Dear design office,

We are a start-up that runs walking therapy for people after a stroke or spinal injury. We need a machine that walks a patient on a treadmill: powered legs strapped to the patient's own move hips and knees, while support from overhead takes part of the weight. Our first clinics are booked, so early machines must reach patients soon. After that we expect 25 a year.

Patients weigh up to 150 kg. They measure 370 to 440 mm from hip to knee, and their hips are 780 to 950 mm above the sole. The overhead support must lift all 150 kg, and carry up to 60 kg smoothly during walking. We walk at up to 3 km/h on a surface of at least 600 x 1,000 mm. Hips should swing 20 degrees back and 40 forward, and knees bend to 70.

Patients arrive in wheelchairs up to 600 mm wide. One helper, pushing with no more than 220 N, must bring 170 kg of chair and patient under the overhead support. Fitting the next patient must need no tools. Therapists sit close beside either leg; patients watch a screen. Both must be able to stop everything, and staff must get a patient down in a power cut.

Each bay is 4.5 m long and 3 m wide under a 3.1 m ceiling, and has a 230 V, 16 A outlet. The upper floors allow 850 kg for the machine, and we may not drill into them. Rooms are dry, surfaces are wiped with disinfectant, and sessions fill eight hours a day. IEC 60601-1 applies.

This is premium equipment: safety and uptime come before price, but waste doesn't.

Our maker is a frame and sheet-metal shop with a machine room. It has two fitters, and no money for injection moulds or casting tools.

# The design

**What the patient asks of the frame**

A patient of 150 kg hangs with 1,472 N. The harder case is walking: the pelvis rises and falls while the support must stay steady, and the robot's hip axis must stay on the patient's.

I first consider a four-post gantry. It is stiff, but its posts stand where therapists sit and where the chair comes in. One column behind the patient leaves the therapists' places and the way in free. A jib carries the rope out over the hips, 620 mm before the column's face. The jib is a 120 x 80 x 4 box. At the front posts it sees at most 1,472 N x 682 mm = 1.0 kNm, or 25 MPa on 40,900 mm³; the rope's pull along its top relieves it.

We may not drill the floor, so the column bolts to the treadmill's base with eight M12 screws, and the patient hangs well inside the six feet. Machine and patient average about 1.5 kN a foot, on 70 mm rubber pads.

The deck stands 170 mm high. A ramp at 7 degrees needs 170 x 9.81 x sin 7° = 203 N, plus about 20 N of rolling drag, which is too much. At 6 degrees the sum is about 194 N, and the ramp runs 1.62 m.

**Holding the hips in place**

The leg unit must follow different hip heights, and rise further to let a chair in. A parallelogram arm is simple, but with 620 mm links and 200 mm of travel each way it swings the hips 33 mm fore and aft, away from the rope. I use two vertical profile rails and an electric cylinder with 400 mm of stroke. The hip axis then runs from 655 to 1,055 mm above the belt. The carriage weighs about 150 kg. If a patient throws full weight on its handrails, the lift carries 2.9 kN against its rated 4 kN.

The pelvis must also bob within each step, so the beam that carries both legs floats 40 mm each way on that carriage. Four tension springs balance it: 4 x 1.31 N/mm x 132 mm = 690 N. Trim screws match them to the finished legs. A hand crank with a right- and left-hand screw sets both legs' width together.

**Taking weight off without tugging**

A 60 kg counterweight would be cheap. But at 83 steps a minute and 20 mm of bob each way, its inertia alone adds 60 x 1.5 = 90 N. Instead, the rope passes under a moving sheave that two springs of 2 N/mm pull down. The same bob moves the sheave 10 mm and changes the rope's force by 20 N. One screw drive stretches the springs to suit the patient; a second corrects what error is left, using a load pin in the front sheave.

At full preload, with the sheave at its lowest, the springs stretch 305 mm and give 1,220 N, so 610 N in the rope. When the patient is hoisted, the sheave's plate rises against buffers and the force drive is relieved. The plate then carries 2,943 N between stops 320 mm apart: 56 MPa at its drilled middle, which 20 mm of 6061-T6 bears easily. The winch needs 1,472 N x 45 mm = 66 Nm and is rated at 140.

**Legs that a chair can pass**

A gearmotor on each joint's axis is compact on paper. But the motor alone is 98 mm long, and at the knee it would stand out into the chair's way or the therapist's space. I lay a 16 x 5 ball screw along each link instead, pushing a 70 mm crank. The same 400 W motor serves hips and knees.

Its 1.27 Nm gives about 1.43 kN. The shortest lever is 55 mm at the hip and 43 mm at the knee, so I rate them at 78 and 60 Nm. A heavy patient's leg, about 24 kg at 0.40 m, and the robot's 12 kg at 0.35 m make 135 Nm if held level, so about 59 Nm at 26 degrees of hip flexion. Holding a straight leg at 40 degrees takes about 87 Nm, which is inside the 150 Nm peak but not for long. That peak puts 2.7 kN on the 3 kN load cell. Each trunnion takes half: 1.36 kN x 6.7 mm on a 10 mm journal gives 93 MPa, which pins of 42CrMo4 bear with ample room. At 300 degrees a second the knee motor turns at 4,400 rpm of its 5,000.

Each pivot runs in two 6004 bearings in 12 mm aluminium plates. Polyurethane buffers end the travel at 25 degrees back and 45 forward, and at 85 in the knee. Screws alone, set at the ends of a knee stop, would hold a leg that coasts in at full speed with little margin: I estimate 4.7 kN against 6 at the low end. If they sheared, the knee could be bent backwards. So two hardened 6 mm dowels sit there and take the whole blow without the screws; about a single one the stop would turn. The dowel nearer the blow bears 1.07 times its force, 5.0 kN: 178 MPa in the dowel and 70 MPa in the aluminium. The hip stops have screws alone: the whole leg's blow on them must still be worked out, and dowels added there too if the screws don't bear it. Thigh and shank are telescopic. A plain sliding bar would rattle at every step, so a lever draws each bar into a vee in its sleeve, and an index plunger holds the length every 10 mm. The legs have no brake, so staff can move them with the power off.

**The treadmill**

The belt shows 700 x 1,200 mm. It slides on waxed phenolic laminate glued to both faces of a plywood board, so the board can be turned over when worn. At a friction of 0.15, 1,472 N drag with 221 N, or 10 Nm at the roller; the drive gives 33.

**Making 25 a year**

Frames are sawn box section, welded. Welding moves them, so the lift rails' seats are milled on the finished column. Leg plates are laser-cut, with their bearing seats bored on the mill. The coated sheets' cut edges are deburred before they are painted. Without injection moulds, the legs' large covers are vacuum-formed ABS halves with 3 degrees of draft, and the small guards are printed in PA12. One extrusion serves all five sleeves. They use about 1 m a machine, so one order of bar lasts a long time.

Motors, screws, rails, cylinders, screens and harness are bought. An isolating transformer feeds nine 48 V drives in the column. Each leg has two 12 mm cables in a hose that ends in a plug.

The fitters build the base and treadmill, then the column with its lift cylinder, electrics and rope unit, then the carriage and beam. Each leg's knee, thigh and shank are built as a unit on the bench. For service, the rear panel opens the electrics, and two screws free each trunnion of a joint drive.

**Getting in, out and down**

Cuffs pull out of their clamps and the foot lifters come off by a knob. At full width and lift the legs leave about 660 mm, up to 1 m above the belt. In a power cut, a red handle opens the brakes of winch and lift together. Centrifugal brakes hold both to 55 mm/s, so the harness and not the cuffs carries the patient down.

**Check against the brief**

- Bay: met. It is 3.85 m long with the ramp and 2.76 m high. With the screen and handrails swung straight out it is 2.84 m wide. Nothing is fixed to the floor. At most 0.65 m of the bay is left before the ramp, so a chair needs an open aisle there; the buyer must confirm that every bay has one.
- Mass: my budget is 650 kg; with the ramp I estimate about 740. Inside 850, to be weighed.
- Patient sizes: met for lengths; thigh 340 to 460 mm, hips 655 to 1,055 mm. Missed for girth: the thigh cuff is 150 mm inside and the shank cuffs are 106 mm, too narrow for a 150 kg patient. Larger cuffs must be designed, whose hoops bear the hip's peak torque on a longer arm and still leave room between the thighs. The harness drawn is size M, so a larger one for 150 kg must be added.
- Lifting 150 kg: met by calculation for jib, sheave plate and winch; each hoist gets a proof load. The rope's strength isn't shown: its fibre must be chosen so that splice and end knot keep the tensile safety factor of IEC 60601-1.
- 60 kg while walking: met, 62 kg from the springs at their worst place, and the force drive can add 350 N in the rope. Smoothness is to be tested.
- Speed and surface: met, 3.5 km/h and 700 x 1,200 mm.
- Joint angles: met for each joint; the hip motors' heat with the heaviest leg is to be tested. With the hip fully back and the knee fully bent at once, a long leg's foot sling touches the column. Walking never needs that pose, but a control fault could crush a foot there. So the controller limits hip and knee together as for the longest leg. Protection from its own fault is missed: a separate check on the joint encoders must cut the drives in time. What reads the encoders apart from the controller, and how far a leg coasts after the cut, has to be worked out.
- Chair: met for the chair itself, 660 mm. It goes in backwards, so the helper pushes from the front, and above 1 m the hip pivots leave 632 mm for the patient's shoulders: to be tested with the heaviest patients. The pivots' inner caps are only 32 mm long for this; at 57 mm they would leave 632 - 2 x 25 = 582 mm. Push: about 194 N by calculation; the rolling drag is to be tested.
- Therapists' places and screen: met, a padded bench beside each leg and a screen that swings in front of the patient.
- Fitting without tools: met. Lengths are read from scales, without sensors, so staff must enter them correctly.
- Stops: met. One button hangs on each of the patient's rails and one stands at the operator's keyboard. Without the one on the left rail, a therapist at the left leg, or a patient with a weak right arm, would reach none.
- Lowering without power: to be tested.
- Outlet: not settled. The transformer's 3,000 VA is 13 A at 230 V, but the supplies behind it can give 3,120 W and the screen takes 60 W more, before losses. The highest load of a session must be worked out, and the drives' currents limited to keep it within the transformer's rating.
- Eight-hour duty, disinfectant and IEC 60601-1: to be tested.
- Tooling: met; no injection mould or casting, though the sleeves need an extrusion die and the covers need forming tools. Two fitters' time for 25 a year, and for the first deliveries: to be tested on the first machine. Price: not costed.

One more weak spot remains. The handrail's slit clamp depends on how hard staff pull its lever, and clamp and arms need a load test with the rail turned out. A lock that holds without the lever is missed: an index plunger must also lock the rail's height and angle. A push of 300 N at the grip turns the rail with 150 Nm, which is 7.5 kN at the tube's radius of 20 mm, or 382 MPa on a 5 mm pin like the legs'. So a thicker pin has to be worked out, with a pattern of holes that leaves the rail strong enough where it bends. The test must include these holes and be repeated with the lever slack.

The rails' plungers, the foot's separate check, the larger cuffs and the larger harness are not in the model that follows, and must be in before it is released.

design.py (build123d, millimetres) builds the pieces and their assembly, and ends with product, the parts list, where each made piece names the folder of its shop programs. Part 1 of 7:

FILE: design.py
"""Treadmill gait trainer: two powered leg orthoses on a lifting carriage, and a rope that takes the patient's weight."""

from collections import defaultdict, namedtuple
from contextlib import contextmanager
from functools import cache, wraps
from math import asin, cos, degrees, hypot, pi, radians, sin, sqrt, tan

from build123d import *


# Pose. Side -1 is the patient's right, side 1 her left.
SIDES = {-1: "right", 1: "left"}
HIP_FLEXION = {-1: -4, 1: 17}
KNEE_FLEXION = {-1: 0, 1: 33}
RAIL_TOP = {-1: 1840, 1: 1826}
RAIL_SWIVEL = {-1: 67, 1: 53}
SHANK_LEVER = {-1: 180, 1: 235}

# Base
DECK, DECK_T = 170, 3
FRAME_TOP = DECK - DECK_T
BEAM_X, BEAM_W, BEAM_H, BEAM_WALL = 450, 80, 120, 3
FRAME_LOW, FRAME_IN, FRAME_OUT = FRAME_TOP - BEAM_H, BEAM_X - BEAM_W / 2, BEAM_X + BEAM_W / 2
BASE_FRONT, BASE_REAR, BASE_HALF = -1750, 450, 730
CROSS_Y, CROSS_H, CABLE_WAY = (160, 410, BASE_FRONT + 40), 100, (385, 72)
FOOT_PAD_T, FOOT_Y, OUTRIGGER_Y = 16, (-1680, -650, 380), (-1350, -800, -300, 220)
DECK_SCREW_Y, DECK_SCREW_X = (-1720, -1240, -1160, -600, -60), 20
SIDE_DECK_HOLE_D = 5  # wide for M4, as the row is long
SKIRT_T, SKIRT_LOW, SKIRT_R = 1.5, 30, (40, 150)
BENCH_X, BENCH_Y, BENCH_W, BENCH_L, BENCH_H, BENCH_R, BENCH_EDGE = 596, -455, 210, 1220, 54, 45, 12
BENCH_BOARD_T, BENCH_SCREWS = 12, [(50, -500), (-50, -170), (50, 170 + 60), (-50, 500)]
RAMP_T, RAMP_SLOPE, RAMP_KNEE, RAMP_BEND_R, RAMP_RIB_X, KERB_H = 4, 6, BASE_FRONT - 10, 6, 150, 50
RAMP_RUN = DECK / tan(radians(RAMP_SLOPE))

# Treadmill
BELT_OPEN, BELT_SEEN, BELT_W, BELT_T = 700, 1200, 720, 2
ROLLER_D, ROLLER_WALL, ROLLER_HALF, ROLLER_Z, ROLLER_Y = 90, 4, 365, 118, (-1180, 20)
AXLE_HALF, ROLLER_FLOAT, TENSION_X, TENSION_Y, TENSION_ROD_L = 409, 0.5, 399, 36, 460
BOARD_T, BOARD_TOP, BOARD_Y, BOARD_L = 25, ROLLER_Z + ROLLER_D / 2, sum(ROLLER_Y) / 2, 1080
BOARD_SCREW_X, BOARD_SCREW_Y, PACKER_X, FACING_T = 388, (-460, 0, 460), 374, 1.5
BELT_MOTOR, PULLEY_X, PULLEY_TEETH, TOOTH_PITCH = (349, ROLLER_Y[0] - 210, 95), 375, (32, 22), 8
PULLEY_D = [round(teeth * TOOTH_PITCH / pi - 1.6, 1) for teeth in PULLEY_TEETH]  # over the tips, for an 8MGT belt
MOTOR_FOOT, MOTOR_SEAT, MOTOR_PAD_T, MOTOR_BRACKET_T = [(-32, -82), (-32, 82)], 55, 10, 6
BEARER_PITCH, BEARER_T, BEARER_RIB = 260, 10, 40  # one on each side of the motor

# Column
COLUMN_HALF, COLUMN_R, PLINTH_TOP, COVER_T = 420, 90, 290, 2
COLUMN_DEPTH, COLUMN_TOP = 450, 2500
FACE_HALF, SLOT_IN, SLOT_OUT, SLOT_Z, FLAP_TOP = 196, 282, 304, (925, 2230), 211
FOOT_T, HEAD_T, CORE_HALF = 15, 3, 345
POST_LOW, POST_TOP = FRAME_TOP + FOOT_T, COLUMN_TOP - HEAD_T
POST_X, POST_FRONT, POST_BACK, POST_WALL, REAR_POST_X = 250, 62, 162, 4, 325
COLUMN_BOLT_X = (-170, -70, 70, 170)
FACE_RAIL_Z, FACE_SCREW_X, REAR_SCREW_Z = (230, 340, 890, 2440), (170, 250, 316), (230, 340, 1380, 2440)
SHELF_Z, SHELF_T = (1000, 1440, 2290), 10
JIB_W, JIB_H, JIB_Y, JIB_SCREW_Y, JIB_HOOD_H = 120, 80, (-700, 445), (-600, 320), 200
HEAD_BEAM_H, JIB_PAD_T, CYLINDER_FOOT_T, CYLINDER_FOOT_X = 50, 12, 10, (-48, 118)
PANEL_Z, PANEL_SCREW_Z, DIN_Z, DIN_SCREW_X = (260, 970), (290, 950), (860, 680, 500), (-200, 0, 200)
PCB_AT, PCB_SIZE, PCB_HOLES = (110, 345), (140, 90), [(-65, -40), (-65, 40), (65, -40), (65, 40), (-14, -40), (-14, 40), (33, 2)]
DRIVE_X, LOOM_Y, LOOM_Z = [58 * k for k in range(-4, 5)], 210, (1100, 1980)
EARTH_AT, PANEL_EARTH_AT, PLATE_EARTH_AT = (-250, 420), (-230, 300), (-40, 300)
FAN_Z, INLET_AT, TRANSFORMER_AT, TRANSFORMER_H = 700, (-100, 230), (-200, 290), 120

# Weight support
UNIT_Y, GUIDE_X, SPRING_X, SPRING_PLATE_Z, SPRING_PLATE_T = 290, 160, 90, (1185, 1720), 20
SPRING_D, SPRING_WIRE, SPRING_FREE, EYE_H, EYE_INSIDE = 85, 7, 262, 18, 29
SPRING_LOW = SPRING_PLATE_Z[0] + SPRING_PLATE_T + EYE_INSIDE
SPRING_FITTED = SPRING_PLATE_Z[1] - EYE_INSIDE - SPRING_LOW
PRELOAD_RANGE, DYNAMIC_RANGE, LIFT_RANGE, HOIST_RANGE = (-150, 150), (-40, 35), (-70, 330), (-400, 500)
FORCE_STROKE = -2 * DYNAMIC_RANGE[0]
CYLINDER_W, CYLINDER_HOLES, LIFT_Y, GUIDE_ROD_D = 64, 46, 105, 19.96
ROPE_D, SHEAVE_R, SHEAVE_HALF, SHEAVE_Z, YOKE_SCREW_Y = 8, 60, 16, 87, 19
SHEAVE_RIM, GROOVE_R, GROOVE_FLARE, GROOVE_LIP = 66, 4.3, 22.5, 2  # a round groove of 0.53 rope diameters that opens by 45 degrees
YOKE_HALF, YOKE_WALL, AXLE_PLAY, KEEPER_AT, CELL_FLAG = 25, 5, 0.2, (20, 18), 28
BUFFER_L, FAIRLEAD_HOLE, FAIRLEAD_BORE = 25, 40, 32
THIMBLE_R, THIMBLE_Z, THIMBLE_TOP, SPLICE_D, SPLICE_TOP = 14, 46, 44, 13, 140
RELEASE_AT, RELEASE_STROKE = (215, 940), 25  # y and z of the lowering handle
BRAKE_AT, LIFT_BRAKE_AT = (48, -250, -20), (33, 51, 200)  # where its two cables meet the winch and the lift cylinder
CYLINDER_MOTOR_Y, CYLINDER_MOTOR_TOP, BRAKE_L = 68, 150, 35
DRUM_R, WINCH_H, WINCH_FOOT_T, WINCH_FEET = 45, 82, 16, [(x, y) for x in (60, 140) for y in (-80, 80)]
SENSOR_AT, SENSOR_PITCH = (168, -34), 1  # M12 x 1, IEC 60947-5-2; outboard, where the sound cone misses the springs
WINCH_X, WINCH_Y = -9, UNIT_Y + SHEAVE_R - DRUM_R  # the drum's working turns are centred over the moving sheave
SPREADER_Z, SPREADER_T, HOOK_X, HOOK_Y, HOOK_L, RISER_LEAN, RISER_L = 2012, 8, 182, 110, 88, 10, 585
VEST_D, VEST_T, VEST_TOP = 210, 8, 1420
VEST_SECTIONS = [(30, 300, 45), (-215, 276, 50), (-320, 368, 85), (-470, 376, 90)]  # height, width, corner radius

# Carriage, pelvis beam and handrails
GUIDE_L, GUIDE_SCREWS, GUIDE_W, GUIDE_H, BLOCK_HOLES = 960, range(-450, 451, 60), 20, 30, (32, 36)  # size 20 profile rail
BLOCK_THREAD_L = 6  # an HGH20 block is tapped M5 x 6, and every screw stops 1 mm or more short of that
LIFT_RAIL_L, LIFT_RAIL_SCREWS = 1200, range(-570, 571, 60)
RAIL_PAD_L, RAIL_PAD_W, RAIL_PAD_T, RAIL_SEAT_T = LIFT_RAIL_L / 2, 40, 8, 5.5
BRACKET_Z, BRACKET_L, BRACKET_X, BRACKET_T, BLOCK_Z = 1420, 780, 302, 12, 340  # the upper blocks stand level with the handrails' arm roots
BRACKET_SCREWS = [s * z for s in SIDES for z in (127, 175, 280, 315, 345, 375)]
CARRIAGE_Y, CARRIAGE_T, CARRIAGE_Z = -30, 12, (1010, 1905)
PELVIS_Z, PELVIS_HALF, PELVIS_H, PELVIS_T, WIDTH_RAIL_Z = 1114, 490, 208, 15, 64
PELVIS_Y = CARRIAGE_Y - GUIDE_H - PELVIS_T
FLOAT_RANGE, FLOAT_X, FLOAT_L, FLOAT_SCREWS = (-40, 40), 190, 300, range(-120, 121, 60)  # the beam rises and falls with the pelvis
PEG_D, PEG_AT, FLOAT_SENSOR, FLOAT_SENSOR_SCREWS = 20, (110, 31), (41, 23, 126), [(-31, -45), (-31, 45)]
FLOAT_SENSOR_X = PEG_AT[0] + PEG_D / 2 + 2
FLOAT_SPRING_X, FLOAT_SPRING_Y = (-74, -46, 46, 74), CARRIAGE_Y - GUIDE_H / 2
FLOAT_SPRING_D, FLOAT_SPRING_WIRE, FLOAT_SPRING_COILS, FLOAT_SPRING_FREE, FLOAT_SPRING_FITTED = 24, 2.8, 50, 180, 312
TONGUE_W, TONGUE_LOW, SHOE_W, SHOE_T, SHOE_SCREW_X = 230, -204, 40, 8, (-105, 0, 105)
TRIM_SCREW_L, TRIM_EYE_Z, SPRING_POST_W = 70, 34, 10
FLOAT_SPRING_LOW = PELVIS_Z + TONGUE_LOW + TRIM_EYE_Z + 3
SPRING_POST_Z = FLOAT_SPRING_LOW + FLOAT_SPRING_FITTED + SPRING_POST_W / 2
WIDTH_SCREW_Y, WIDTH_LEAD, WIDTH_RANGE, WIDTH_NUT_L, BEAM_COVER_X = PELVIS_Y - 15, 4, (-5, 95), 40, (-450, -150, 150, 450)
WIDTH_PLAY, WIDTH_FREE_END, WIDTH_FLAT_FROM = 0.1, 3, 14  # on each face of the crank's beam end, and before the other one
WIDTH_COLLAR_D, WIDTH_COLLAR_L = 20, 10
BACK_ROD_Z, BACK_SLEEVE_L, BACK_ROD_ENDS, BACK_LOCK, BACK_RANGE = -31, 250, (88, 378), 170, (-40, 40)
BACK_ROD_HEAD, CUSHION_DROP, CUSHION_PLATE_T, CUSHION_T, CUSHION_SCREW_X = 50, 93, 8, 45, 50
ARM_Z, ARM_PITCH, ARM_D, ARM_Y, ARM_BEND_Y, ARM_BEND_R = 1760, 195, 38, -70, -290, 70
ROOT_X, ROOT_SCREW_Z, HOUSING_SCREW_Z = 245, (-100, -35, 35, 100), (-50, 50)
RAIL_X, RAIL_Y, RAIL_D, RAIL_DROP, RAIL_KNEE, RAIL_GRIP, RAIL_RISE, RAIL_TRAVEL = 535, -670, 40, 660, 215, 365, 19, 170
CLAMP_Z, HOUSING_HALF, HOUSING_WALL, RAIL_WALL = 1538, 55, 3, 5
CLAMP_L, CLAMP_D, CLAMP_WALL, CLAMP_SLIT, SPINE_W, SPINE_T = 255, 48.3, 5, 5, 50, 12
RING_L, SPINE_Y = CLAMP_L - ARM_PITCH, (CLAMP_D + SPINE_T) / 2
TUBE_PLAY = 0.5  # of a tube in a bored, bare socket; 0.3 are left over its powder coat
BAND_L, LUG_X, LUG_Y, LUG_T, LEVER_SLEEVE_L = CLAMP_L - 2 * RING_L - 4, 23, -33, 20, 34
RAIL_STOPS = (-145, -145 - CLAMP_L - RAIL_TRAVEL - 9.5)  # at its lowest the rail stays 25 above the thigh cover's highest sweep
BUTTON_CLIP_Y, BUTTON_Y = -92, -40  # from the upright: the stop button hangs under the rail's bend, outside the thigh cover's widest sweep
STRAP_X, STRAP_Z, BUCKLE_DROP = 252, -95, {-1: 505, 1: 468}
HOSE_D = 30  # spiral hose of bore 25, for a leg's two cables side by side
LOOM_D, LOOM_PITCH, LOOM_OUT, LOOM_GUIDE_SCREWS = 12, 13, (293, 1845), [(-20, -20), (-20, 20)]

# Legs. Sizes run from the hip or knee axis: y back, z up.
LEG_X, HIP_Y, HIP_Z = 300, -620, 890
HOIST_SWITCH = (30, HIP_Y + 30, -JIB_H / 2)
THIGH, THIGH_RANGE, SHANK_TRAVEL = 370, (340, 460), 100
HIP_RANGE, KNEE_RANGE = (-25, 45), (0, 85)
FORK, FORK_T = 32, 12  # half the gap between the side plates, and their thickness
FORK_OUT = FORK + FORK_T
CRANK, CRANK_W, HIP_CRANK, KNEE_CRANK = 70, 26, 115, 138
STOP_T, STOP_R, STOP_ANGLES, NOSE_R = 20, (30.5, 42), {"Hip": (-22, 30), "Knee": (58, 79)}, 44
STOP_DOWELS, STOP_DOWEL_L = [(sum(STOP_R) / 2 * cos(radians(a)), sum(STOP_R) / 2 * sin(radians(a))) for a in (40, 97)], 24  # at the ends of each knee stop
STOP_SCREWS = {pivot: [(sum(STOP_R) / 2 * cos(radians(a)), sum(STOP_R) / 2 * sin(radians(a))) for a in angles] for pivot, angles in STOP_ANGLES.items()}
STOP_BUFFER_T, STOP_BUFFER_L, STOP_BUFFER_AT = 5, 11, 31.5  # its middle lies so far out along the crank or the bar
GUARD_HALF, GUARD_IN, GUARD_WALL, HIP_GUARD_R, ROD_WAY = FORK - 1, STOP_R[1] + 1, 3, 86, 16
GUARD_SCREWS, GUARD_FOOT_T = [(-5, -35), (5, -35)], 5
CRANK_GUARD_R, CRANK_GUARD_HALF, CRANK_GUARD_FROM = 88, 28, KNEE_CRANK - 2
CRANK_HOOD_R, CRANK_HOOD_HALF, CRANK_HOOD_SPAN = 93, FORK - 0.5, (166, CRANK_GUARD_FROM + KNEE_RANGE[1] + 5)
HIP_TRUNNION, KNEE_TRUNNION = (273, 147), (-96, 296)
ARM_REAR, ARM_RISE = PELVIS_Y - GUIDE_H - HIP_Y, PELVIS_Z - HIP_Z
SLIDE_T, SLIDE_H, SLIDE_SCREW_Z, SLIDE_DOWEL_Z = 20, 188, (-64, -28, 28, 64), (-86, 86)
DOWEL_HOLE_AT, DOWEL_SLOT_AT = [(ARM_REAR - SLIDE_T / 2, ARM_RISE + z) for z in SLIDE_DOWEL_Z]
DOWEL_SLOT_W, DOWEL_SLOT_L = 6.02, 7  # 6 F8 for an ISO 2338 m6 dowel
BAR_W, BAR_D, BAR_PLAY, HUB_R, SLEEVE_D = 44, 30, 0.4, 25, 40
THIGH_BAR_L, THIGH_LOCK, THIGH_SLEEVE, THIGH_CUFF = 286, -265, (52, 295), {-1: 165, 1: 222}
SHANK_BAR_L, SHANK_LOCK, SHANK_SLEEVE, SHANK_CUFFS = 215, -180, (-195, -45), (-70, -172)
WEDGE_ANGLE, WEDGE_D, WEDGE_TOP, WEDGE_RELIEF = 30, 5, -44, 1  # the flanks on which a bar seats in its sleeve
THIGH_PLUNGER, SHANK_PLUNGER, PLUNGER_L, PLUNGER_STROKE = 225, -57, 21, 6
SLEEVE_SCREWS = [(y, z) for y in (-11, 11) for z in (62, 255)]
MAGNET_SUNK, SHIM_T = 0.5, 1.5
CAP_D, CAP_PCD, BARREL_D, BARREL_L, ENCODER_CAP_L, BARREL_END, BARREL_SEAT = 62, 53, 66, 32, 32, 12, 17
SHELL_WALL, SHELL_DRAFT, SHELL_SEAM, SHELL_PLAY, SHELL_BAND = 2, 3, 0.6, 0.05, (11, 1)
HOOD_HALF, HOOD_NOSE, HOOD_POSTS, HOOD_PORTS = 71, 64, [(110, 50), (490, 160), (490, 290)], (477, 200)
HOOD_OUTLINE = [(620, 332, 30), (465, 332, 40), (300, 212, 300), (HOOD_NOSE, 115, 22), (HOOD_NOSE, -27, 22), (300, 62, 300), (480, 116, 100), (620, 116, 30)]
SHELL_HALF, SHELL_BACK, SHELL_FRONT, SHELL_CHIN, SHELL_TOP, SHELL_LOW, SHELL_PORT = 61, -47, -180, -125, 440, -10, -72
SHELL_OUTLINE = [(20, SHELL_TOP, 35), (SHELL_FRONT, SHELL_TOP, 50), (SHELL_FRONT, 140, 80), (SHELL_CHIN, 65, 50), (SHELL_CHIN, SHELL_LOW, 35), (20, SHELL_LOW, 35)]
SHELL_POSTS, SHELL_TIES, CHIN_TIE, TIE_X = [(-62, 85), (-82, 245)], [(SHELL_FRONT, 185), (SHELL_FRONT, 350)], (SHELL_CHIN, 36), 19
CUFF_X, CUFF_ROD_W, CUFF_ROD_L, CUFF_CLAMP_T, CUFF_H, CUFF_PAD = 200, 16, 200, 26, 52, 5
CUFF_ROD_Y = (SLEEVE_D + CUFF_ROD_W) / 2
CUFF_R, HOOP_T = {"Thigh": 80, "Shank": 58}, {"Thigh": 8, "Shank": 6}  # this patient's size: a cuff is changed with its rod
LIFTER_W, LIFTER_SLOT, LIFTER_KNOB_Z, LIFTER_SEAT_H, LIFTER_SEAT_T, LIFTER_KEY = 44, 44.4, -160, 40, 12, 4
CUFF_SCREWS, LIFTER_SCREWS = [(-27, -14), (27, 14)], [(s * 27, LIFTER_KNOB_Z) for s in SIDES]
LIFTER_Y, LIFTER_Z, LIFTER_T, LIFTER_BAR_T, LIFTER_DROP, LIFTER_BOLT_X = -190, 45, 6, 4, 65, 13
FOOT_X, SLING_W, SLING_H, SLING_Z, WEBBING_T = 185, 110, 64, {-1: -306, 1: -250}, 2

# Screw drive. z runs from the trunnion toward the rod end.
MOTOR_FACE, MOTOR_L, MOTOR_W, MOTOR_PCD = -37, 98, 60, 70  # 60 mm servo flange: pilot 50, shaft 14 x 30
SUPPORT_FACE, SUPPORT_PCD, BALL_SCREW, BALL_LEAD = 35, 44, (45, 187), 5  # FK12 support and 16 x 5 ball screw
COUPLING_FLATS = [(6, -16), (4, 4)]  # y and z of the flats on motor shaft and ball screw
NUT_L, PUSH_TUBE_D, PUSH_TUBE_L, CELL_L, ROD_END_L, PIN_GROOVE = 30, 33, 126, 20, 28, 44
TORQUE_PIN_Y, TORQUE_PIN_L, TORQUE_PIN_SUNK = 30, 180, 25
PUSH_SHANK_D, NUT_GUIDE_T, GUIDE_FLANK = 27, 12, [(20, 0), (10, TORQUE_PIN_Y + 11)]
CELL_LEAD_D, CELL_LOOP_L, CELL_LOOP_R, CELL_BEND_R = 4, 190, 20, 14  # the load cell's high-flex lead, and its loop from clip to clip
LEAD_CLIP_H, HOUSING_CLIP_AT, GUIDE_CLIP_AT, LEAD_TIE_Z = 4.5, (27, 15), 22, 64
TRUNNION_L, TRUNNION_FLANGE, TRUNNION_SCREW_Z, BUSH_L = 24, (32, 3), (-11.5, 11.5), 12

# Screens
DESK_D, DESK_Y, DESK_Z, TRAY_T, TRAY_PAD_T, MONITOR_X, MONITOR_Z = 35, 130, 1112, 4, 8, -675, 1432
SIDE_PORTS, TRAY_STOP_AT = [(250, 1320), (250, 1160)], (132, -70)  # monitor's and pendant's grommets, and the operator's stop button
MAST_X, MAST_Y, MAST_D, MAST_TOP, MAST_PCD = 560, -1665, 100, 818, 126
MAST_PAD_T, GUSSET_T, GUSSET_L, GUSSET_TOE, GUSSET_SNIPE = 15, 8, 130, 15, 8
SCREEN_PORT = (MAST_X + 40, MAST_Y + 100)
UPRIGHT_D, UPRIGHT_Z, SWING_D, SWING_Z, SWING_L = 60, (760, 1130), 50, 1090, 740
SWING_RANGE, SWING_NOTCH, CAP_ROUND = (-180, 0), 14, 24
SWING_END, SWING_TIES, SCREEN_CABLE_D = SWING_L + 130, (95, 440), 13
SCREEN_Z, SCREEN_Y, BEZEL = 1415, -70, 24
STAY_D, STAY_HALF, STAYS, HANDLE_W, HANDLE_DROP = 30, 122, [(0, 75), (-20, 250)], 440, 32

STEEL, STRONG_STEEL, SHEET_STEEL, STAINLESS = "mild steel S235", "structural steel S355", "steel DC01", "stainless steel 304"
ALU, SHEET_ALU, PROFILE_ALU, ACETAL = "aluminium 6061-T6", "aluminium 5052-H32", "aluminium 6063-T6", "acetal (POM)"
WHITE, BLACK, BRIGHT, ZINC = "white paint", "black paint", "aluminium", "zinc steel"
BLACK_CLOTH, GREY_CLOTH, BLACK_PLASTIC, GREY_PLASTIC, WHITE_PLASTIC = "black fabric", "#77777e fabric", "black plastic", "light grey plastic", "white plastic"

X, Y, Z = Vector(1, 0, 0), Vector(0, 1, 0), Vector(0, 0, 1)
CUT, LEAD_IN = Mode.SUBTRACT, 0.5
SEAT_D, AXLE_D = 41.98, 19.98  # 42 N7 and 20 g6 for a 6004 whose outer ring turns
PIVOT_SEAT_D, JOURNAL_D = 42.02, 20.01  # 42 H7 and 20 k6 for one whose inner ring turns
PITCH = {3: 0.5, 4: 0.7, 5: 0.8, 6: 1, 8: 1.25, 10: 1.5, 12: 1.75, 16: 2}
CLEAR = {3: 3.4, 4: 4.5, 5: 5.5, 6: 6.6, 8: 9, 10: 11, 12: 13.5}
FRONT = Plane((0, 0, 0), x_dir=X, z_dir=-Y)  # a sketch in x and z, extruded toward the viewer


# ---------------------------------------------------------------- Features

Drilling = namedtuple("Drilling", "kind d at along depth blind counterbore fine")
PIECES, FEATURES = {}, []


def piece(name, **entry):
    """Enters a piece in the parts list. Its function keeps the piece's features (hole table, profile, folds) for the shop."""
    PIECES[name] = entry

    def enter(build):
        @cache
        @wraps(build)
        def make():
            FEATURES.append(make.features)
            part = build()
            FEATURES.pop()
            return part
        make.features = {"name": name, "holes": [], **entry}
        return make
    return enter


def made(name, material, finish, **more):
    return piece(name, folder=name.lower().replace(" ", "_"), material=material, finish=finish, **more)


def bought(name, what, finish, grams, material="steel", **more):
    return piece(name, bought=what, finish=finish, grams=grams, material=material, **more)


def threads(d, points, along, length, male=False, pitch=None):
    return [{"male": male, "d": d, "pitch": pitch or PITCH[d], "from": list(p), "to": list(Vector(p) + along * length)} for p in points]


def facing(at, axis):
    """A place whose z runs along the axis."""
    return Plane(at, x_dir=Y.cross(axis) if abs(axis.Y) < 0.5 else axis.cross(Z), z_dir=axis).location


def circle_of(count, pcd, z=0, start=45):
    return [(pcd / 2 * cos(radians(start + 360 * k / count)), pcd / 2 * sin(radians(start + 360 * k / count)), z) for k in range(count)]


def corners(w, h):
    return [(a * w / 2, b * h / 2) for a in (-1, 1) for b in (-1, 1)]


def block(x, y, z, mode=Mode.ADD, r=0, along=None):
    """A box. Each size is (from, to), or a width about the origin; r rounds the edges along one axis, or all."""
    spans = [v if isinstance(v, tuple) else (-v / 2, v / 2) for v in (x, y, z)]
    box = Solid.make_box(*(abs(b - a) for a, b in spans), Plane(tuple(min(v) for v in spans)))
    add(box.fillet(r, box.edges().filter_by(along) if along else box.edges()) if r else box, mode=mode)


def rod(d, at, along, length, mode=Mode.ADD):
    add(Solid.make_cylinder(d / 2, length, Plane(facing(at, along))), mode=mode)


def holes(d, points, along, depth, kind="drill", blind=False, counterbore=None, fine=None):
    """Drilled, reamed or tapped holes. A blind thread has two pitches of core hole and the drill's point under it. fine: the pitch of a fine thread."""
    FEATURES[-1].setdefault("blank", BuildPart._get_context().part)
    tools = []
    for at in map(Vector, points):
        FEATURES[-1]["holes"].append(Drilling(kind, d, at, along, depth, blind, counterbore, fine))
        core, floor = (d - PITCH[d], depth + 2 * PITCH[d]) if kind == "tap" and blind else (d, depth)
        side = [(counterbore[0] / 2, 0), (counterbore[0] / 2, counterbore[1]), (d / 2, counterbore[1])] if counterbore else [(d / 2, 0)]
        if kind == "ream":
            side[:1] = [(side[0][0] + LEAD_IN, 0), (side[0][0], LEAD_IN)]
        side += [(d / 2, depth)] + [(core / 2, depth), (core / 2, floor)] * (core < d) + [(0, floor + 0.3 * core * blind), (0, 0)]
        tools.append(facing(at, along) * Solid.revolve(Face(Wire.make_polygon([(r, 0, z) for r, z in side])), 360, Axis.Z))
    add(tools, mode=CUT)


def tapped(size, points, along, depth, blind=False, fine=None):
    holes(size, points, along, depth, "tap", blind, fine=fine)


def cleared(size, points, along, depth, counterbore=None):
    holes(CLEAR[size], points, along, depth, counterbore=counterbore)


def rounded_path(points, radii, closed=False):
    """Lines through the points, with an arc of the given radius at each corner."""
    points, runs = [Vector(p) for p in points], []
    for k, (p, r) in enumerate(zip(points, radii)):
        if not r:
            runs.append((p, None, p))
            continue
        a, b = (points[k - 1] - p).normalized(), (points[(k + 1) % len(points)] - p).normalized()
        half = radians(a.get_angle(b)) / 2
        runs.append((p + a * (r / tan(half)), p + (a + b).normalized() * (r / sin(half) - r), p + b * (r / tan(half))))
    edges = []
    for run, following in zip(runs, runs[1:] + runs[:closed]):
        edges += [Edge.make_three_point_arc(*run)] if run[1] is not None else []
        edges.append(Edge.make_line(run[2], following[0]))
    return Wire(edges)


def outline(*points):
    """A face through (u, v) or (u, v, corner radius)."""
    face = Face(rounded_path([p[:2] for p in points], [p[2] if len(p) > 2 else 0 for p in points], closed=True))
    return face if face.normal_at().Z > 0 else -face


def oblong(w, h, r=0):
    return outline((-w / 2, -h / 2, r), (w / 2, -h / 2, r), (w / 2, h / 2, r), (-w / 2, h / 2, r))


def prism(face, plane, start, end, mode=Mode.ADD):
    extrude(plane.offset(start) * face, end - start, dir=plane.z_dir, mode=mode)


def stock(axis, start, end, **section):
    """A sawn length of stock about the named axis; w lies along the next axis and h along the one after."""
    FEATURES[-1]["stock"] = {"axis": axis, "from": start, "to": end, "section": section}
    kind, w, h, d, wall = (section.get(key) for key in ("type", "w", "h", "d", "wall"))
    with BuildSketch() as cut:
        if kind == "box":
            section["r"] = 2 * wall
            RectangleRounded(w, h, 2 * wall)
            RectangleRounded(w - 2 * wall, h - 2 * wall, wall, mode=CUT)
        elif kind == "angle":
            Polygon((0, 0), (w, 0), (w, wall), (wall, wall), (wall, h), (0, h), align=None)
        elif kind == "rect":
            Rectangle(w, h)
        elif kind == "polygon":
            Polygon(*section["outline"], align=None)
            Polygon(*section["holes"][0], align=None, mode=CUT)
        else:
            Circle(d / 2)
            if wall:
                Circle(d / 2 - wall, mode=CUT)
    prism(cut.sketch, {"X": Plane.YZ, "Y": Plane.ZX, "Z": Plane.XY}[axis], start, end)


def turned(outside, bore=()):
    """A round body about z. Outside and bore are lists of (diameter, z), both with z rising."""
    if FEATURES:
        FEATURES[-1]["turned"] = outside, bore
    inside = list(bore) or [(0, outside[0][1]), (0, outside[-1][1])]
    profile = dict.fromkeys((d / 2, 0, z) for d, z in [*outside, *inside[::-1]])
    revolve(Face(Wire.make_polygon(list(profile))), Axis.Z)


def folded(plane, start, heading, moves, t, span):
    """Sheet t thick. Its middle line leaves start at the heading; a move is a flat's length or a bend (degrees to the left, inside radius)."""
    FEATURES[-1]["folded"] = plane, start, heading, moves, t
    here, way, sides = Vector(start), X.rotate(Axis.Z, heading), {-1: [], 1: []}
    for move in moves:
        left = Z.cross(way)
        if isinstance(move, tuple):
            pivot = Axis(here + left * (move[1] + t / 2) * (1 if move[0] > 0 else -1), Z)
            swing = lambda p, share: pivot.position + (p - pivot.position).rotate(Axis.Z, move[0] * share)
            for side, edges in sides.items():
                edges.append(Edge.make_three_point_arc(*(swing(here + left * side * t / 2, share) for share in (0, 0.5, 1))))
            here, way = swing(here, 1), way.rotate(Axis.Z, move[0])
        else:
            for side, edges in sides.items():
                edges.append(Edge.make_line(here + left * side * t / 2, here + left * side * t / 2 + way * move))
            here += way * move
    ends = [Edge.make_line(sides[-1][k] @ u, sides[1][k] @ u) for k, u in ((0, 0), (-1, 1))]
    prism(Face(Wire(sides[-1] + sides[1] + ends)), plane, *span)


def bent_tube(points, d, wall, radius):
    FEATURES[-1]["tube"] = points, d, wall, radius
    path = rounded_path(points, [0, *[radius] * (len(points) - 2), 0])
    with BuildSketch(Plane(facing(points[0], (Vector(points[1]) - Vector(points[0])).normalized()))) as ring:
        Circle(d / 2)
        Circle(d / 2 - wall, mode=CUT)
    sweep(ring.sketch, path)


def band(centres, radii, t, width):
    """An endless belt t thick round two wheels whose axes run along x."""
    a, b = map(Vector, centres)
    lean = degrees(asin((radii[0] - radii[1]) / (b - a).length))
    way = (b - a).normalized()
    up, down = way.rotate(Axis.Z, 90 - lean), way.rotate(Axis.Z, lean - 90)
    for more, mode in ((t, Mode.ADD), (0, CUT)):
        p, q = radii[0] + more, radii[1] + more
        loop = Wire([Edge.make_three_point_arc(a + up * p, a - way * p, a + down * p), Edge.make_line(a + down * p, b + down * q),
                     Edge.make_three_point_arc(b + down * q, b + way * q, b + up * q), Edge.make_line(b + up * q, a + up * p)])
        prism(Face(loop), Plane.YZ, -width / 2, width / 2, mode)


# ---------------------------------------------------------------- Standard parts

SCREW_STANDARDS = {"Cap": "ISO4762", "Button": "ISO7380", "Hex": "ISO4017", "Set": "ISO4026", "Tapping": "TAPPING"}
HEADS = {"Cap": {3: 5.5, 4: 7, 5: 8.5, 6: 10, 8: 13, 10: 16, 12: 18, 16: 24}, "Button": {4: 7.6, 5: 9.5, 6: 10.5, 8: 14}, "Tapping": {2.9: 5.5, 4.2: 8}}
KEYS = {3: 2.5, 4: 3, 5: 4, 6: 5, 8: 6, 10: 8, 12: 10}


def hexagon(across):
    return outline(*(p[:2] for p in circle_of(6, across / cos(pi / 6), start=0)))


@cache
def make_screw(name):
    """A screw by its name, such as Cap screw M5x16."""
    kind, _, size = name.split()
    d, length = map(float, size.lstrip("M").split("x"))
    shank = [(0.7, -length), (d, 0.8 * d - length), (d, 0)] if kind == "Tapping" else [(d - 1, -length), (d, 0.5 - length), (d, 0)]
    head = HEADS.get(kind, {}).get(d)
    with BuildPart() as p:
        if kind == "Cap":
            turned(shank + [(head, 0), (head, 0.9 * d), (0.9 * head, d)])
            prism(hexagon(KEYS[d]), Plane.XY, 0.45 * d, d, CUT)
        elif kind == "Button":
            turned(shank + [(head, 0), (head, 0.08 * d), (0.9 * head, 0.22 * d), (0.8 * d, 0.55 * d)])
            prism(hexagon(0.6 * d), Plane.XY, 0.2 * d, d, CUT)
        elif kind == "Tapping":
            turned(shank + [(head, 0), (head, 0.48 * d), (0.68 * head, 0.8 * d)])
            block(0.2 * d, d, (0.4 * d, d), CUT)
            block(d, 0.2 * d, (0.4 * d, d), CUT)
        elif kind == "Hex":
            turned(shank)
            prism(hexagon(HEADS["Cap"][d]), Plane.XY, 0, 0.66 * d)
        else:
            turned(shank)
            prism(hexagon(d / 2), Plane.XY, -0.45 * d, 0, CUT)
    return p.part


NUTS = {"Nut": ("ISO4032", {3: 2.4, 4: 3.2, 6: 5.2, 8: 6.8, 10: 8.4}), "Thin nut": ("ISO4035", {8: 4, 16: 8})}


@cache
def make_nut(name):
    """A nut by its name, such as Thin nut M8."""
    kind, d = name.split(" M")
    height = NUTS[kind][1][int(d)]
    with BuildPart() as p:
        prism(hexagon(HEADS["Cap"][int(d)]), Plane.XY, 0, height)
        rod(int(d), (0, 0, 0), Z, height, CUT)
    return p.part


@piece("Bearing inner ring", bought="BEARING 6004")
def make_bearing_inner_ring():
    with BuildPart() as p:
        turned([(27, 0), (27, 12)], [(20, 0), (20, 12)])
    return p.part


@piece("Bearing outer ring", bought="BEARING 6004")
def make_bearing_outer_ring():
    with BuildPart() as p:
        turned([(41.4, 0), (42, 0.3), (42, 11.7), (41.4, 12)], [(27.04, 0), (27.04, 12)])
    return p.part


@bought("Plain bush", "wrapped PTFE-lined plain bush 10 x 12 x 12, ISO 3547", "bronze", 3, "bronze")
def make_plain_bush():
    with BuildPart() as p:
        turned([(11.4, 0), (12.04, 0.6), (12.04, BUSH_L)], [(10.05, 0), (10.05, BUSH_L)])
    return p.part


def eye_bolt(d, shank):
    with BuildPart() as p:
        turned([(d - 1, -shank), (d, 0.5 - shank), (d, 0), (2.5 * d, 0), (2.5 * d, 0.75 * d)])
        with Locations(facing((0, 0, 2.25 * d + 1), X) * Rot(0, 0, 180)):
            Torus(1.75 * d, d / 2)
    return p.part


@bought("Eye bolt", "lifting eye bolt DIN 580 M8, 140 kg", "stainless steel", 55, threads=threads(8, [(0, 0, 0)], -Z, 13, male=True))
def make_eye_bolt():
    return eye_bolt(8, 13)


@bought("Rope eye", "lifting eye bolt DIN 580 M10, 230 kg", "stainless steel", 110, threads=threads(10, [(0, 0, 0)], -Z, 17, male=True))
def make_rope_eye():
    return eye_bolt(10, 17)


def clamp_lever(d, stud, reach):
    with BuildPart() as p:
        turned([(d - 1, -stud), (d, 0.5 - stud), (d, 0), (2 * d, 0), (2 * d, d), (2.5 * d, 1.2 * d), (2.3 * d, 3.4 * d), (1.6 * d, 3.8 * d)])
        prism(outline((0, 2 * d), (0.4 * reach, 3.4 * d, reach / 2), (reach, 4.2 * d, 0.4 * d), (reach, 5.3 * d, 0.4 * d), (0.3 * reach, 4.6 * d, reach / 2), (0, 3.3 * d)), FRONT, -0.7 * d, 0.7 * d)
    return p.part


@bought("Rail lever", "adjustable clamp lever M10 x 80 with thrust ball bearing", BLACK_PLASTIC, 175, threads=threads(10, [(0, 0, 0)], -Z, 80, male=True))
def make_rail_lever():
    return clamp_lever(10, 80, 90)


@bought("Link lever", "adjustable clamp lever M8 x 40", BLACK_PLASTIC, 80, threads=threads(8, [(0, 0, 0)], -Z, 40, male=True))
def make_link_lever():
    return clamp_lever(8, 40, 63)


@bought("Cuff lever", "adjustable clamp lever M6 x 16", BLACK_PLASTIC, 35, threads=threads(6, [(0, 0, 0)], -Z, 16, male=True))
def make_cuff_lever():
    return clamp_lever(6, 16, 45)


def rail_section(more=0):
    half = [(10 + more, 0), (10 + more, 8), (7.5 + more, 10), (7.5 + more, 12), (10 + more, 14), (10 + more, 17.5 + more)]
    return outline(*half, *[(-x, z) for x, z in half[::-1]])


LINEAR_GUIDE, LIFT_GUIDE, FLOAT_GUIDE = (f"profile rail guide size 20, rail {length} with two HGH20 blocks" for length in (GUIDE_L, LIFT_RAIL_L, FLOAT_L))
BLOCK_THREADS = [(x, y, GUIDE_H) for x, y in corners(*BLOCK_HOLES)]


def profile_rail(length, screws):
    with BuildPart() as p:
        prism(rail_section(), FRONT, -length / 2, length / 2)
        holes(6, [(0, y, 17.5) for y in screws], -Z, 17.5, counterbore=(9.5, 8.5))
    return p.part


def runner_block():
    with BuildPart() as p:
        block(44, 51, (4.5, GUIDE_H))
        block(42, 77, (5, GUIDE_H - 1))
        prism(rail_section(0.03), FRONT, -40, 40, CUT)
        tapped(5, BLOCK_THREADS, -Z, BLOCK_THREAD_L)
    return p.part


@bought("Guide rail", LINEAR_GUIDE, "steel", 2120)
def make_guide_rail():
    return profile_rail(GUIDE_L, GUIDE_SCREWS)


@bought("Guide block", LINEAR_GUIDE, "steel", 300, threads=threads(5, BLOCK_THREADS, -Z, BLOCK_THREAD_L))
def make_guide_block():
    return runner_block()


@bought("Lift rail", LIFT_GUIDE, "steel", 2650)
def make_lift_rail():
    return profile_rail(LIFT_RAIL_L, LIFT_RAIL_SCREWS)


@bought("Lift block", LIFT_GUIDE, "steel", 300, threads=threads(5, BLOCK_THREADS, -Z, BLOCK_THREAD_L))
def make_lift_block():
    return runner_block()


@bought("Float rail", FLOAT_GUIDE, "steel", 660)
def make_float_rail():
    return profile_rail(FLOAT_L, FLOAT_SCREWS)


@bought("Float block", FLOAT_GUIDE, "steel", 300, threads=threads(5, BLOCK_THREADS, -Z, BLOCK_THREAD_L))
def make_float_block():
    return runner_block()


def plain_pin(d, length):
    with BuildPart() as p:
        turned([(d - 1.2, 0), (d, 0.6), (d, length - 0.6), (d - 1.2, length)])
    return p.part


@piece("Dowel", bought="ISO2338 6x20")
def make_dowel():
    return plain_pin(6, 20)


# ---------------------------------------------------------------- Base

@made("Side beam", STEEL, WHITE)
def make_side_beam():
    with BuildPart() as p:
        stock("Y", BASE_FRONT, BASE_REAR, type="box", w=BEAM_H, h=BEAM_W, wall=BEAM_WALL)
        tapped(4, [(s * DECK_SCREW_X, y, BEAM_H / 2) for s in SIDES for y in DECK_SCREW_Y], -Z, BEAM_WALL)
        holes(18, [(0, y, -BEAM_H / 2) for y in FOOT_Y], Z, BEAM_WALL)
    return p.part


@made("Cross beam", STEEL, WHITE)
def make_cross_beam():
    middle = FRAME_LOW + CROSS_H / 2
    with BuildPart() as p:
        stock("X", -FRAME_IN, FRAME_IN, type="box", w=BEAM_W, h=CROSS_H, wall=BEAM_WALL)
        for s in SIDES:
            holes(24, [(x, s * BEAM_W / 2, CABLE_WAY[1] - middle) for x in (-CABLE_WAY[0], CABLE_WAY[0])], Y * -s, BEAM_WALL)
            cleared(8, [(x, s * BEAM_W / 2, ROLLER_Z - middle) for x in (-TENSION_X, TENSION_X)], Y * -s, BEAM_WALL)
    return p.part


@made("Column pad", STEEL, WHITE)
def make_column_pad():
    with BuildPart() as p:
        stock("X", -CORE_HALF, CORE_HALF, type="rect", w=50, h=BEAM_H - CROSS_H)
        tapped(12, [(x, 0, 10) for x in COLUMN_BOLT_X], -Z, 20)
    return p.part


@made("Deck bearer", STEEL, WHITE)
def make_deck_bearer():  # the rear one lies 35 from the front deck's edge
    with BuildPart() as p:
        stock("X", -FRAME_IN, FRAME_IN, type="rect", w=50, h=BEARER_T)
    return p.part


@made("Bearer rib", STEEL, WHITE)
def make_bearer_rib():  # ends short of the drive belt
    with BuildPart() as p:
        stock("X", -BELT_OPEN / 2, BELT_OPEN / 2, type="box", w=BEARER_RIB, h=BEARER_RIB, wall=3)
    return p.part


@made("Outrigger", STEEL, WHITE)
def make_outrigger():
    with BuildPart() as p:
        stock("X", -115, 115, type="box", w=40, h=40, wall=3)
    return p.part


@made("Foot pad", STEEL, WHITE)
def make_foot_pad():
    with BuildPart() as p:
        stock("Y", -40, 40, type="rect", w=FOOT_PAD_T, h=50)
        tapped(16, [(0, 0, FOOT_PAD_T / 2)], -Z, FOOT_PAD_T)
    return p.part


@made("Motor pad", STEEL, WHITE)
def make_motor_pad():
    with BuildPart() as p:
        stock("Y", -22, (BEARER_PITCH - BEARER_RIB) / 2 - MOTOR_FOOT[1][1], type="rect", w=MOTOR_PAD_T, h=40)
        tapped(8, [(0, 0, MOTOR_PAD_T / 2)], -Z, MOTOR_PAD_T)
    return p.part


@made("Mast pad", STEEL, WHITE)
def make_mast_pad():
    with BuildPart() as p:
        block(2 * (MAST_X - FRAME_OUT), 140, (-MAST_PAD_T, 0))
        tapped(8, circle_of(4, MAST_PCD), -Z, MAST_PAD_T)
    return p.part


@made("Mast gusset", STEEL, WHITE)
def make_mast_gusset():  # props the mast's pad on the side beam's lower corner, and is sniped round the pad's weld
    low = MAST_PAD_T + 2 * BEAM_WALL - BEAM_H
    with BuildPart() as p:
        prism(outline((0, -GUSSET_SNIPE), (0, low), (GUSSET_TOE, low), (GUSSET_L, -GUSSET_TOE), (GUSSET_L, 0), (GUSSET_SNIPE, 0)), FRONT, -GUSSET_T / 2, GUSSET_T / 2)
    return p.part


@made("Board ledge", STEEL, WHITE)
def make_board_ledge():
    with BuildPart() as p:
        stock("Y", 30 - BOARD_L / 2, BOARD_L / 2 - 30, type="angle", w=40, h=40, wall=5)
        tapped(5, [(FRAME_IN - BOARD_SCREW_X, y, 0) for y in BOARD_SCREW_Y], Z, 5)
    return p.part


@made("Axle bracket", STEEL, WHITE)
def make_axle_bracket():
    with BuildPart() as p:
        stock("X", TENSION_X - FRAME_IN, FRAME_IN - TENSION_X, type="angle", w=50, h=30, wall=6)
        cleared(8, [(0, 0, 16)], Y, 6)
    return p.part


@made("End skirt", SHEET_STEEL, WHITE)
def make_end_skirt():
    with BuildPart() as p:
        block(2 * FRAME_OUT, SKIRT_T, (0, FRAME_TOP - SKIRT_LOW))
        cleared(8, [(s * TENSION_X, SKIRT_T / 2, ROLLER_Z - SKIRT_LOW) for s in SIDES], -Y, SKIRT_T)
    return p.part


@bought("Levelling foot", "levelling foot M16 x 50, rubber pad 70", "steel", 260, threads=threads(16, [(0, 0, 22)], Z, 48, male=True))
def make_levelling_foot():
    with BuildPart() as p:
        turned([(70, 0), (70, 6), (30, 14), (16, 14), (16, 69), (14, 70)])
        prism(hexagon(22), Plane.XY, 14, 22)
    return p.part


@made("Deck strip", STEEL, WHITE)
def make_deck_strip():
    with BuildPart() as p:
        block((BELT_OPEN / 2 - BEAM_X, -1), (0.5 - BELT_SEEN, BASE_REAR + SKIRT_T), DECK_T, r=2, along=Axis.Z)
        cleared(4, [(-DECK_SCREW_X, y, DECK_T / 2) for y in DECK_SCREW_Y[2:]], -Z, DECK_T)
    return p.part


@made("Front deck", STEEL, WHITE)
def make_front_deck():
    with BuildPart() as p:
        block(2 * BEAM_X - 2, (BASE_FRONT - SKIRT_T + BELT_SEEN, 0), (-DECK_T, 0), r=2, along=Axis.Z)
        cleared(4, [(s * (BEAM_X - DECK_SCREW_X), y + BELT_SEEN, 0) for s in SIDES for y in DECK_SCREW_Y[:2]], -Z, DECK_T)
    return p.part

def side_deck(side):
    front, rear, out = BASE_FRONT - SKIRT_T, BASE_REAR + SKIRT_T, BASE_HALF - BEAM_X
    with BuildPart() as p:
        prism(outline((side, front), (side * out, front, SKIRT_R[0]), (side * out, rear, SKIRT_R[1]), (side, rear)), Plane.XY, -DECK_T, 0)
        holes(SIDE_DECK_HOLE_D, [(side * DECK_SCREW_X, y, 0) for y in DECK_SCREW_Y[::2]], -Z, DECK_T)
        cleared(4, [(side * (BENCH_X - BEAM_X) + x, BENCH_Y + y, 0) for x, y in BENCH_SCREWS], -Z, DECK_T)
        if side > 0:
            cleared(8, [(MAST_X - BEAM_X + x, MAST_Y + y, 0) for x, y, _ in circle_of(4, MAST_PCD)], -Z, DECK_T)
            holes(24, [(SCREEN_PORT[0] - BEAM_X, SCREEN_PORT[1], 0)], -Z, DECK_T)  # the screen's cable
    return p.part


@made("Right side deck", STEEL, WHITE)
def make_right_side_deck():
    return side_deck(-1)


@made("Left side deck", STEEL, WHITE)
def make_left_side_deck():
    return side_deck(1)


@made("Side skirt", SHEET_STEEL, WHITE)
def make_side_skirt():
    reach, (small, large), half = BASE_HALF - FRAME_OUT - 1, SKIRT_R, (FRAME_TOP - SKIRT_LOW) / 2
    moves = [reach - small, (90, small - SKIRT_T), BASE_REAR - BASE_FRONT + 2 * SKIRT_T - small - large, (90, large - SKIRT_T), reach - large]
    with BuildPart() as p:
        folded(Plane.XY, (1, BASE_FRONT - SKIRT_T / 2), 0, moves, SKIRT_T, (-half, half))
    return p.part


@made("Ramp", SHEET_ALU, WHITE)
def make_ramp():
    slope = (DECK - RAMP_BEND_R * (1 - cos(radians(RAMP_SLOPE)))) / sin(radians(RAMP_SLOPE))
    with BuildPart() as p:
        folded(Plane.YZ, (60, RAMP_T / 2), 180, [60, (RAMP_SLOPE, RAMP_BEND_R), slope], RAMP_T, (1 - BEAM_X, BEAM_X - 1))
        cleared(4, [(s * (BEAM_X - DECK_SCREW_X), DECK_SCREW_Y[0] - RAMP_KNEE, RAMP_T) for s in SIDES], -Z, RAMP_T)
    return p.part


def ramp_web(length, above, r):
    """Stands on the floor, and rises so far above the ramp's underside."""
    height = lambda y: DECK + above + (y + RAMP_BEND_R * tan(radians(RAMP_SLOPE / 2))) * tan(radians(RAMP_SLOPE))
    with BuildPart() as p:
        prism(outline((-10, 0), (-10, height(-10), r), (-length, height(-length), r), (-length, 0)), Plane.YZ, -RAMP_T / 2, RAMP_T / 2)
    return p.part


@made("Ramp rib", SHEET_ALU, WHITE)
def make_ramp_rib():
    return ramp_web(RAMP_RUN - 120, 0, 0)


@made("Ramp kerb", SHEET_ALU, WHITE)
def make_ramp_kerb():
    return ramp_web(RAMP_RUN, RAMP_T + KERB_H, 40)


@bought("Ramp tread", "self-adhesive anti-slip sheet R13, 860 x 2000", "dark grey rubber", 1200, "rubber")
def make_ramp_tread():
    with BuildPart() as p:
        block(860, (20 - RAMP_RUN, -20), (0, 0.8), r=20, along=Axis.Z)
    return p.part


def bench_body(inset, low):
    with BuildPart() as p:
        prism(oblong(BENCH_W - 2 * inset, BENCH_L - 2 * inset, BENCH_R - inset), Plane.XY, low, BENCH_H - inset)
        fillet(p.edges().group_by(Axis.Z)[-1], BENCH_EDGE + 1 - inset)
    return p.part


@made("Bench board", "plywood", "plywood")
def make_bench_board():
    with BuildPart() as p:
        prism(oblong(BENCH_W - 2, BENCH_L - 2, BENCH_R - 1), Plane.XY, 0, BENCH_BOARD_T)
        holes(3, [(x, y, BENCH_BOARD_T) for x, y in BENCH_SCREWS], -Z, BENCH_BOARD_T)
    return p.part


@made("Bench foam", "foam", "grey foam")
def make_bench_foam():
    return bench_body(1, BENCH_BOARD_T)


@made("Bench cover", "leather", "#556066 leather")  # vinyl leathercloth
def make_bench_cover():
    with BuildPart() as p:
        add(bench_body(0, 0))
        add(bench_body(1, -1), mode=CUT)
    return p.part


# ---------------------------------------------------------------- Treadmill

def deck_layer(t):
    with BuildPart() as p:
        block(2 * FRAME_IN - 10, BOARD_L, (-t, 0), r=10, along=Axis.Z)
        cleared(5, [(s * BOARD_SCREW_X, y, 0) for s in SIDES for y in BOARD_SCREW_Y], -Z, t)
    return p.part


@made("Running board", "plywood", "plywood")
def make_running_board():
    return deck_layer(BOARD_T - 2 * FACING_T)


# Wax-impregnated deck laminate, at a friction of 0.15: a footfall of 1,400 N drags with 210 N, which is 9.5 of the belt drive's 33 Nm.
@made("Board facing", "phenolic laminate", "dark brown plastic")
def make_board_facing():  # on both faces, so that the board stays flat and can be turned over when worn
    return deck_layer(FACING_T)


@made("Deck packer", "plywood", "plywood")
def make_deck_packer():  # carries the deck strip's edge clear of the belt
    with BuildPart() as p:
        block(16, BOARD_L - 20, (0, FRAME_TOP - BOARD_TOP))
    return p.part


@made("Roller tube", STEEL, ZINC)
def make_roller_tube():  # plain, without a crown: the tension rods track the belt
    with BuildPart() as p:
        stock("Z", -ROLLER_HALF, ROLLER_HALF, type="tube", d=ROLLER_D, wall=ROLLER_WALL)
    return p.part


HUB_PLUG = ROLLER_D - 2 * ROLLER_WALL - 0.1


@made("Roller hub", STEEL, ZINC)
def make_roller_hub():
    with BuildPart() as p:
        turned([(HUB_PLUG - 2, -20), (HUB_PLUG, -19), (HUB_PLUG, 0), (ROLLER_D - 2, 0), (ROLLER_D - 2, 3)], [(36, -20), (36, -12), (SEAT_D, -12), (SEAT_D, 2), (44, 3)])
    return p.part


def belt_grooves(pulley, start, end):
    """The round grooves of an 8MGT pulley, 3.4 deep."""
    with BuildSketch(Plane.XY.offset(start)) as grooves, PolarLocations(PULLEY_D[pulley] / 2 + 1.2, PULLEY_TEETH[pulley]):
        SlotCenterToCenter(4, 5.2)
    extrude(grooves.sketch, end - start, mode=CUT)


@made("Drive hub", STEEL, ZINC)
def make_drive_hub():
    with BuildPart() as p:
        turned([(HUB_PLUG - 2, -20), (HUB_PLUG, -19), (HUB_PLUG, 0), (ROLLER_D - 2, 0), (ROLLER_D - 2, 2), (PULLEY_D[0], 2), (PULLEY_D[0], 18)],
               [(36, -20), (36, -12), (SEAT_D, -12), (SEAT_D, 0), (44, 1), (60, 1), (60, 18)])
        belt_grooves(0, 2, 18)
    return p.part


AXLE_THREADS = [(0, 10, s * TENSION_X) for s in SIDES]


@made("Roller axle", "steel C45", "blackened steel", threads=threads(8, AXLE_THREADS, -Y, 20))
def make_roller_axle():
    shoulder = ROLLER_HALF - 12 - ROLLER_FLOAT / 2
    half = [(25, shoulder), (AXLE_D, shoulder), (AXLE_D, AXLE_HALF - 1), (18, AXLE_HALF)]
    with BuildPart() as p:
        turned([(d, -z) for d, z in half[::-1]] + half)
        tapped(8, AXLE_THREADS, -Y, 20)
    return p.part


@piece("Tension rod", bought=f"ROD M8x{TENSION_ROD_L}", finish=ZINC)
def make_tension_rod():  # its nut on the rear skirt draws the rear axle while the belt runs
    with BuildPart() as p:
        rod(8, (0, 0, 0), -Z, TENSION_ROD_L)
    return p.part


@bought("Running belt", "endless treadmill belt, PVC on waxed low-friction polyester, 720 x 2683 x 2", "#3a3f42 rubber", 4600, "rubber")
def make_running_belt():
    with BuildPart() as p:
        band([(y, 0) for y in ROLLER_Y], [ROLLER_D / 2] * 2, BELT_T, BELT_W)
    return p.part


@bought("Drive belt", "toothed belt 8MGT-640-12, carbon cord", "black rubber", 35, "rubber")
def make_drive_belt():  # only its back is drawn
    with BuildPart() as p:
        band([(0, 0), (BELT_MOTOR[1] - ROLLER_Y[0], BELT_MOTOR[2] - ROLLER_Z)], [d / 2 for d in PULLEY_D], 2.5, 12)
    return p.part


@made("Motor bracket", STRONG_STEEL, ZINC)
def make_motor_bracket():  # bolted before and behind the motor, 70 MPa at peak torque; its slots tension the drive belt
    t = MOTOR_BRACKET_T
    with BuildPart() as p:
        folded(FRONT, (-55, MOTOR_SEAT + t / 2), 0, [46, (-90, 9), MOTOR_SEAT + 36], t, (-100, 100))
        with BuildSketch(Plane.XY.offset(MOTOR_SEAT)), Locations(MOTOR_FOOT):
            SlotOverall(23, CLEAR[8], rotation=90)
        extrude(amount=t, mode=CUT)
        holes(60.4, [(t, 0, 0)], -X, t)
        cleared(6, [(t, y, z) for y, z, _ in circle_of(4, 80)], -X, t)
    return p.part


BELT_DRIVE = "servo gearmotor 48 V 750 W, 2.4 Nm, 3000 rpm, encoder, planetary gearbox 10:1"


@bought("Belt motor", BELT_DRIVE, BLACK, 5300, threads=threads(6, circle_of(4, 80), -Z, 14))
def make_belt_motor():
    with BuildPart() as p:
        turned([(90, -85), (90, 0), (60, 0), (60, 3)])
        block(80, 80, (-205, -85), r=10, along=Axis.Z)
        rod(60, (0, 0, -205), -Z, 25)
        rod(20.1, (0, 0, 3), -Z, 43, CUT)
        tapped(6, circle_of(4, 80), -Z, 14)
    return p.part


@bought("Belt motor shaft", BELT_DRIVE, "steel", 210, threads=threads(6, [(0, 0, 38)], -Z, 16))
def make_belt_motor_shaft():  # key 6 x 6, DIN 6885
    with BuildPart() as p:
        turned([(20, -40), (20, 3.5), (25, 3.5), (25, 14), (20, 14), (20, 38)])
        block((0, 12.5), 6, (16, 36))
        tapped(6, [(0, 0, 38)], -Z, 16)
    return p.part


@made("Motor pulley", "steel C45", "blackened steel")
def make_motor_pulley():  # its flange and the drive hub's guide the belt from either side
    with BuildPart() as p:
        turned([(34, -12), (34, -8), (PULLEY_D[1], -8), (PULLEY_D[1], 8), (62, 8), (62, 12.5)], [(21, -12), (20.02, -11.5), (20.02, 12.5)])
        belt_grooves(1, -8, 8)
        block((0, 12.8), 6, 30, CUT)
    return p.part


@bought("Shaft washer", "shaft end washer 6.6 x 32 x 3", ZINC, 18)
def make_shaft_washer():
    with BuildPart() as p:
        turned([(32, 0), (32, 3)], [(6.6, 0), (6.6, 3)])
    return p.part


# ---------------------------------------------------------------- Column

CYLINDER_SCREWS = corners(CYLINDER_HOLES, CYLINDER_HOLES)
LIFT_RAIL_Z = BRACKET_Z + sum(LIFT_RANGE) / 2
REAR_POST_Y = COLUMN_DEPTH - COVER_T - 20


@made("Foot plate", STEEL, WHITE)
def make_foot_plate():
    with BuildPart() as p:
        prism(outline((-CORE_HALF, COVER_T, 30), (CORE_HALF, COVER_T, 30), (CORE_HALF, COLUMN_DEPTH - COVER_T), (-CORE_HALF, COLUMN_DEPTH - COVER_T)), Plane.XY, 0, FOOT_T)
        block((-60, 300), (205, 365), (0, FOOT_T), CUT, 25, Axis.Z)  # cable way into the base
        block(370, (-30, POST_FRONT - 10), (0, FOOT_T), CUT, 25, Axis.Z)  # nothing bears between the posts' fronts
        cleared(12, [(x, y, FOOT_T) for x in COLUMN_BOLT_X for y in CROSS_Y[:2]], -Z, FOOT_T)
        tapped(8, [(x, LIFT_Y, FOOT_T) for x in CYLINDER_FOOT_X], -Z, FOOT_T)
        holes(16, [(x, LIFT_Y + y, FOOT_T) for x, y in CYLINDER_SCREWS], -Z, FOOT_T)
        tapped(10, [(*TRANSFORMER_AT, FOOT_T)], -Z, FOOT_T)
        tapped(6, [(*EARTH_AT, FOOT_T)], -Z, FOOT_T)
    return p.part


@made("Column post", STEEL, WHITE)
def make_column_post():
    with BuildPart() as p:
        stock("Z", POST_LOW, POST_TOP, type="box", w=60, h=POST_BACK - POST_FRONT, wall=POST_WALL)
        holes(8, [(0, -50, LIFT_RAIL_Z + z) for z in LIFT_RAIL_SCREWS], Y, POST_WALL)
        tapped(5, [(0, 50, z) for z in PANEL_SCREW_Z + LOOM_Z], -Y, POST_WALL)
    return p.part


@made("Rail pad", STEEL, WHITE)
def make_rail_pad():  # two to a rail; seats and reference edges are milled in line on the welded column, and left bare
    seat = RAIL_PAD_T / 2 - RAIL_SEAT_T
    with BuildPart() as p:
        stock("Z", 0, RAIL_PAD_L, type="rect", w=RAIL_PAD_W, h=RAIL_PAD_T)
        block((-RAIL_PAD_W, GUIDE_W / 2), (-RAIL_PAD_T, seat), (0, RAIL_PAD_L), CUT)
        tapped(5, [(0, seat, z) for z in LIFT_RAIL_SCREWS if z > 0], Y, RAIL_SEAT_T)
    return p.part


@made("Rear post", STEEL, WHITE)
def make_rear_post():
    with BuildPart() as p:
        stock("Z", POST_LOW, POST_TOP, type="box", w=40, h=40, wall=3)
        tapped(4, [(s * 10, 20, z) for s in SIDES for z in REAR_SCREW_Z], -Y, 3)
    return p.part
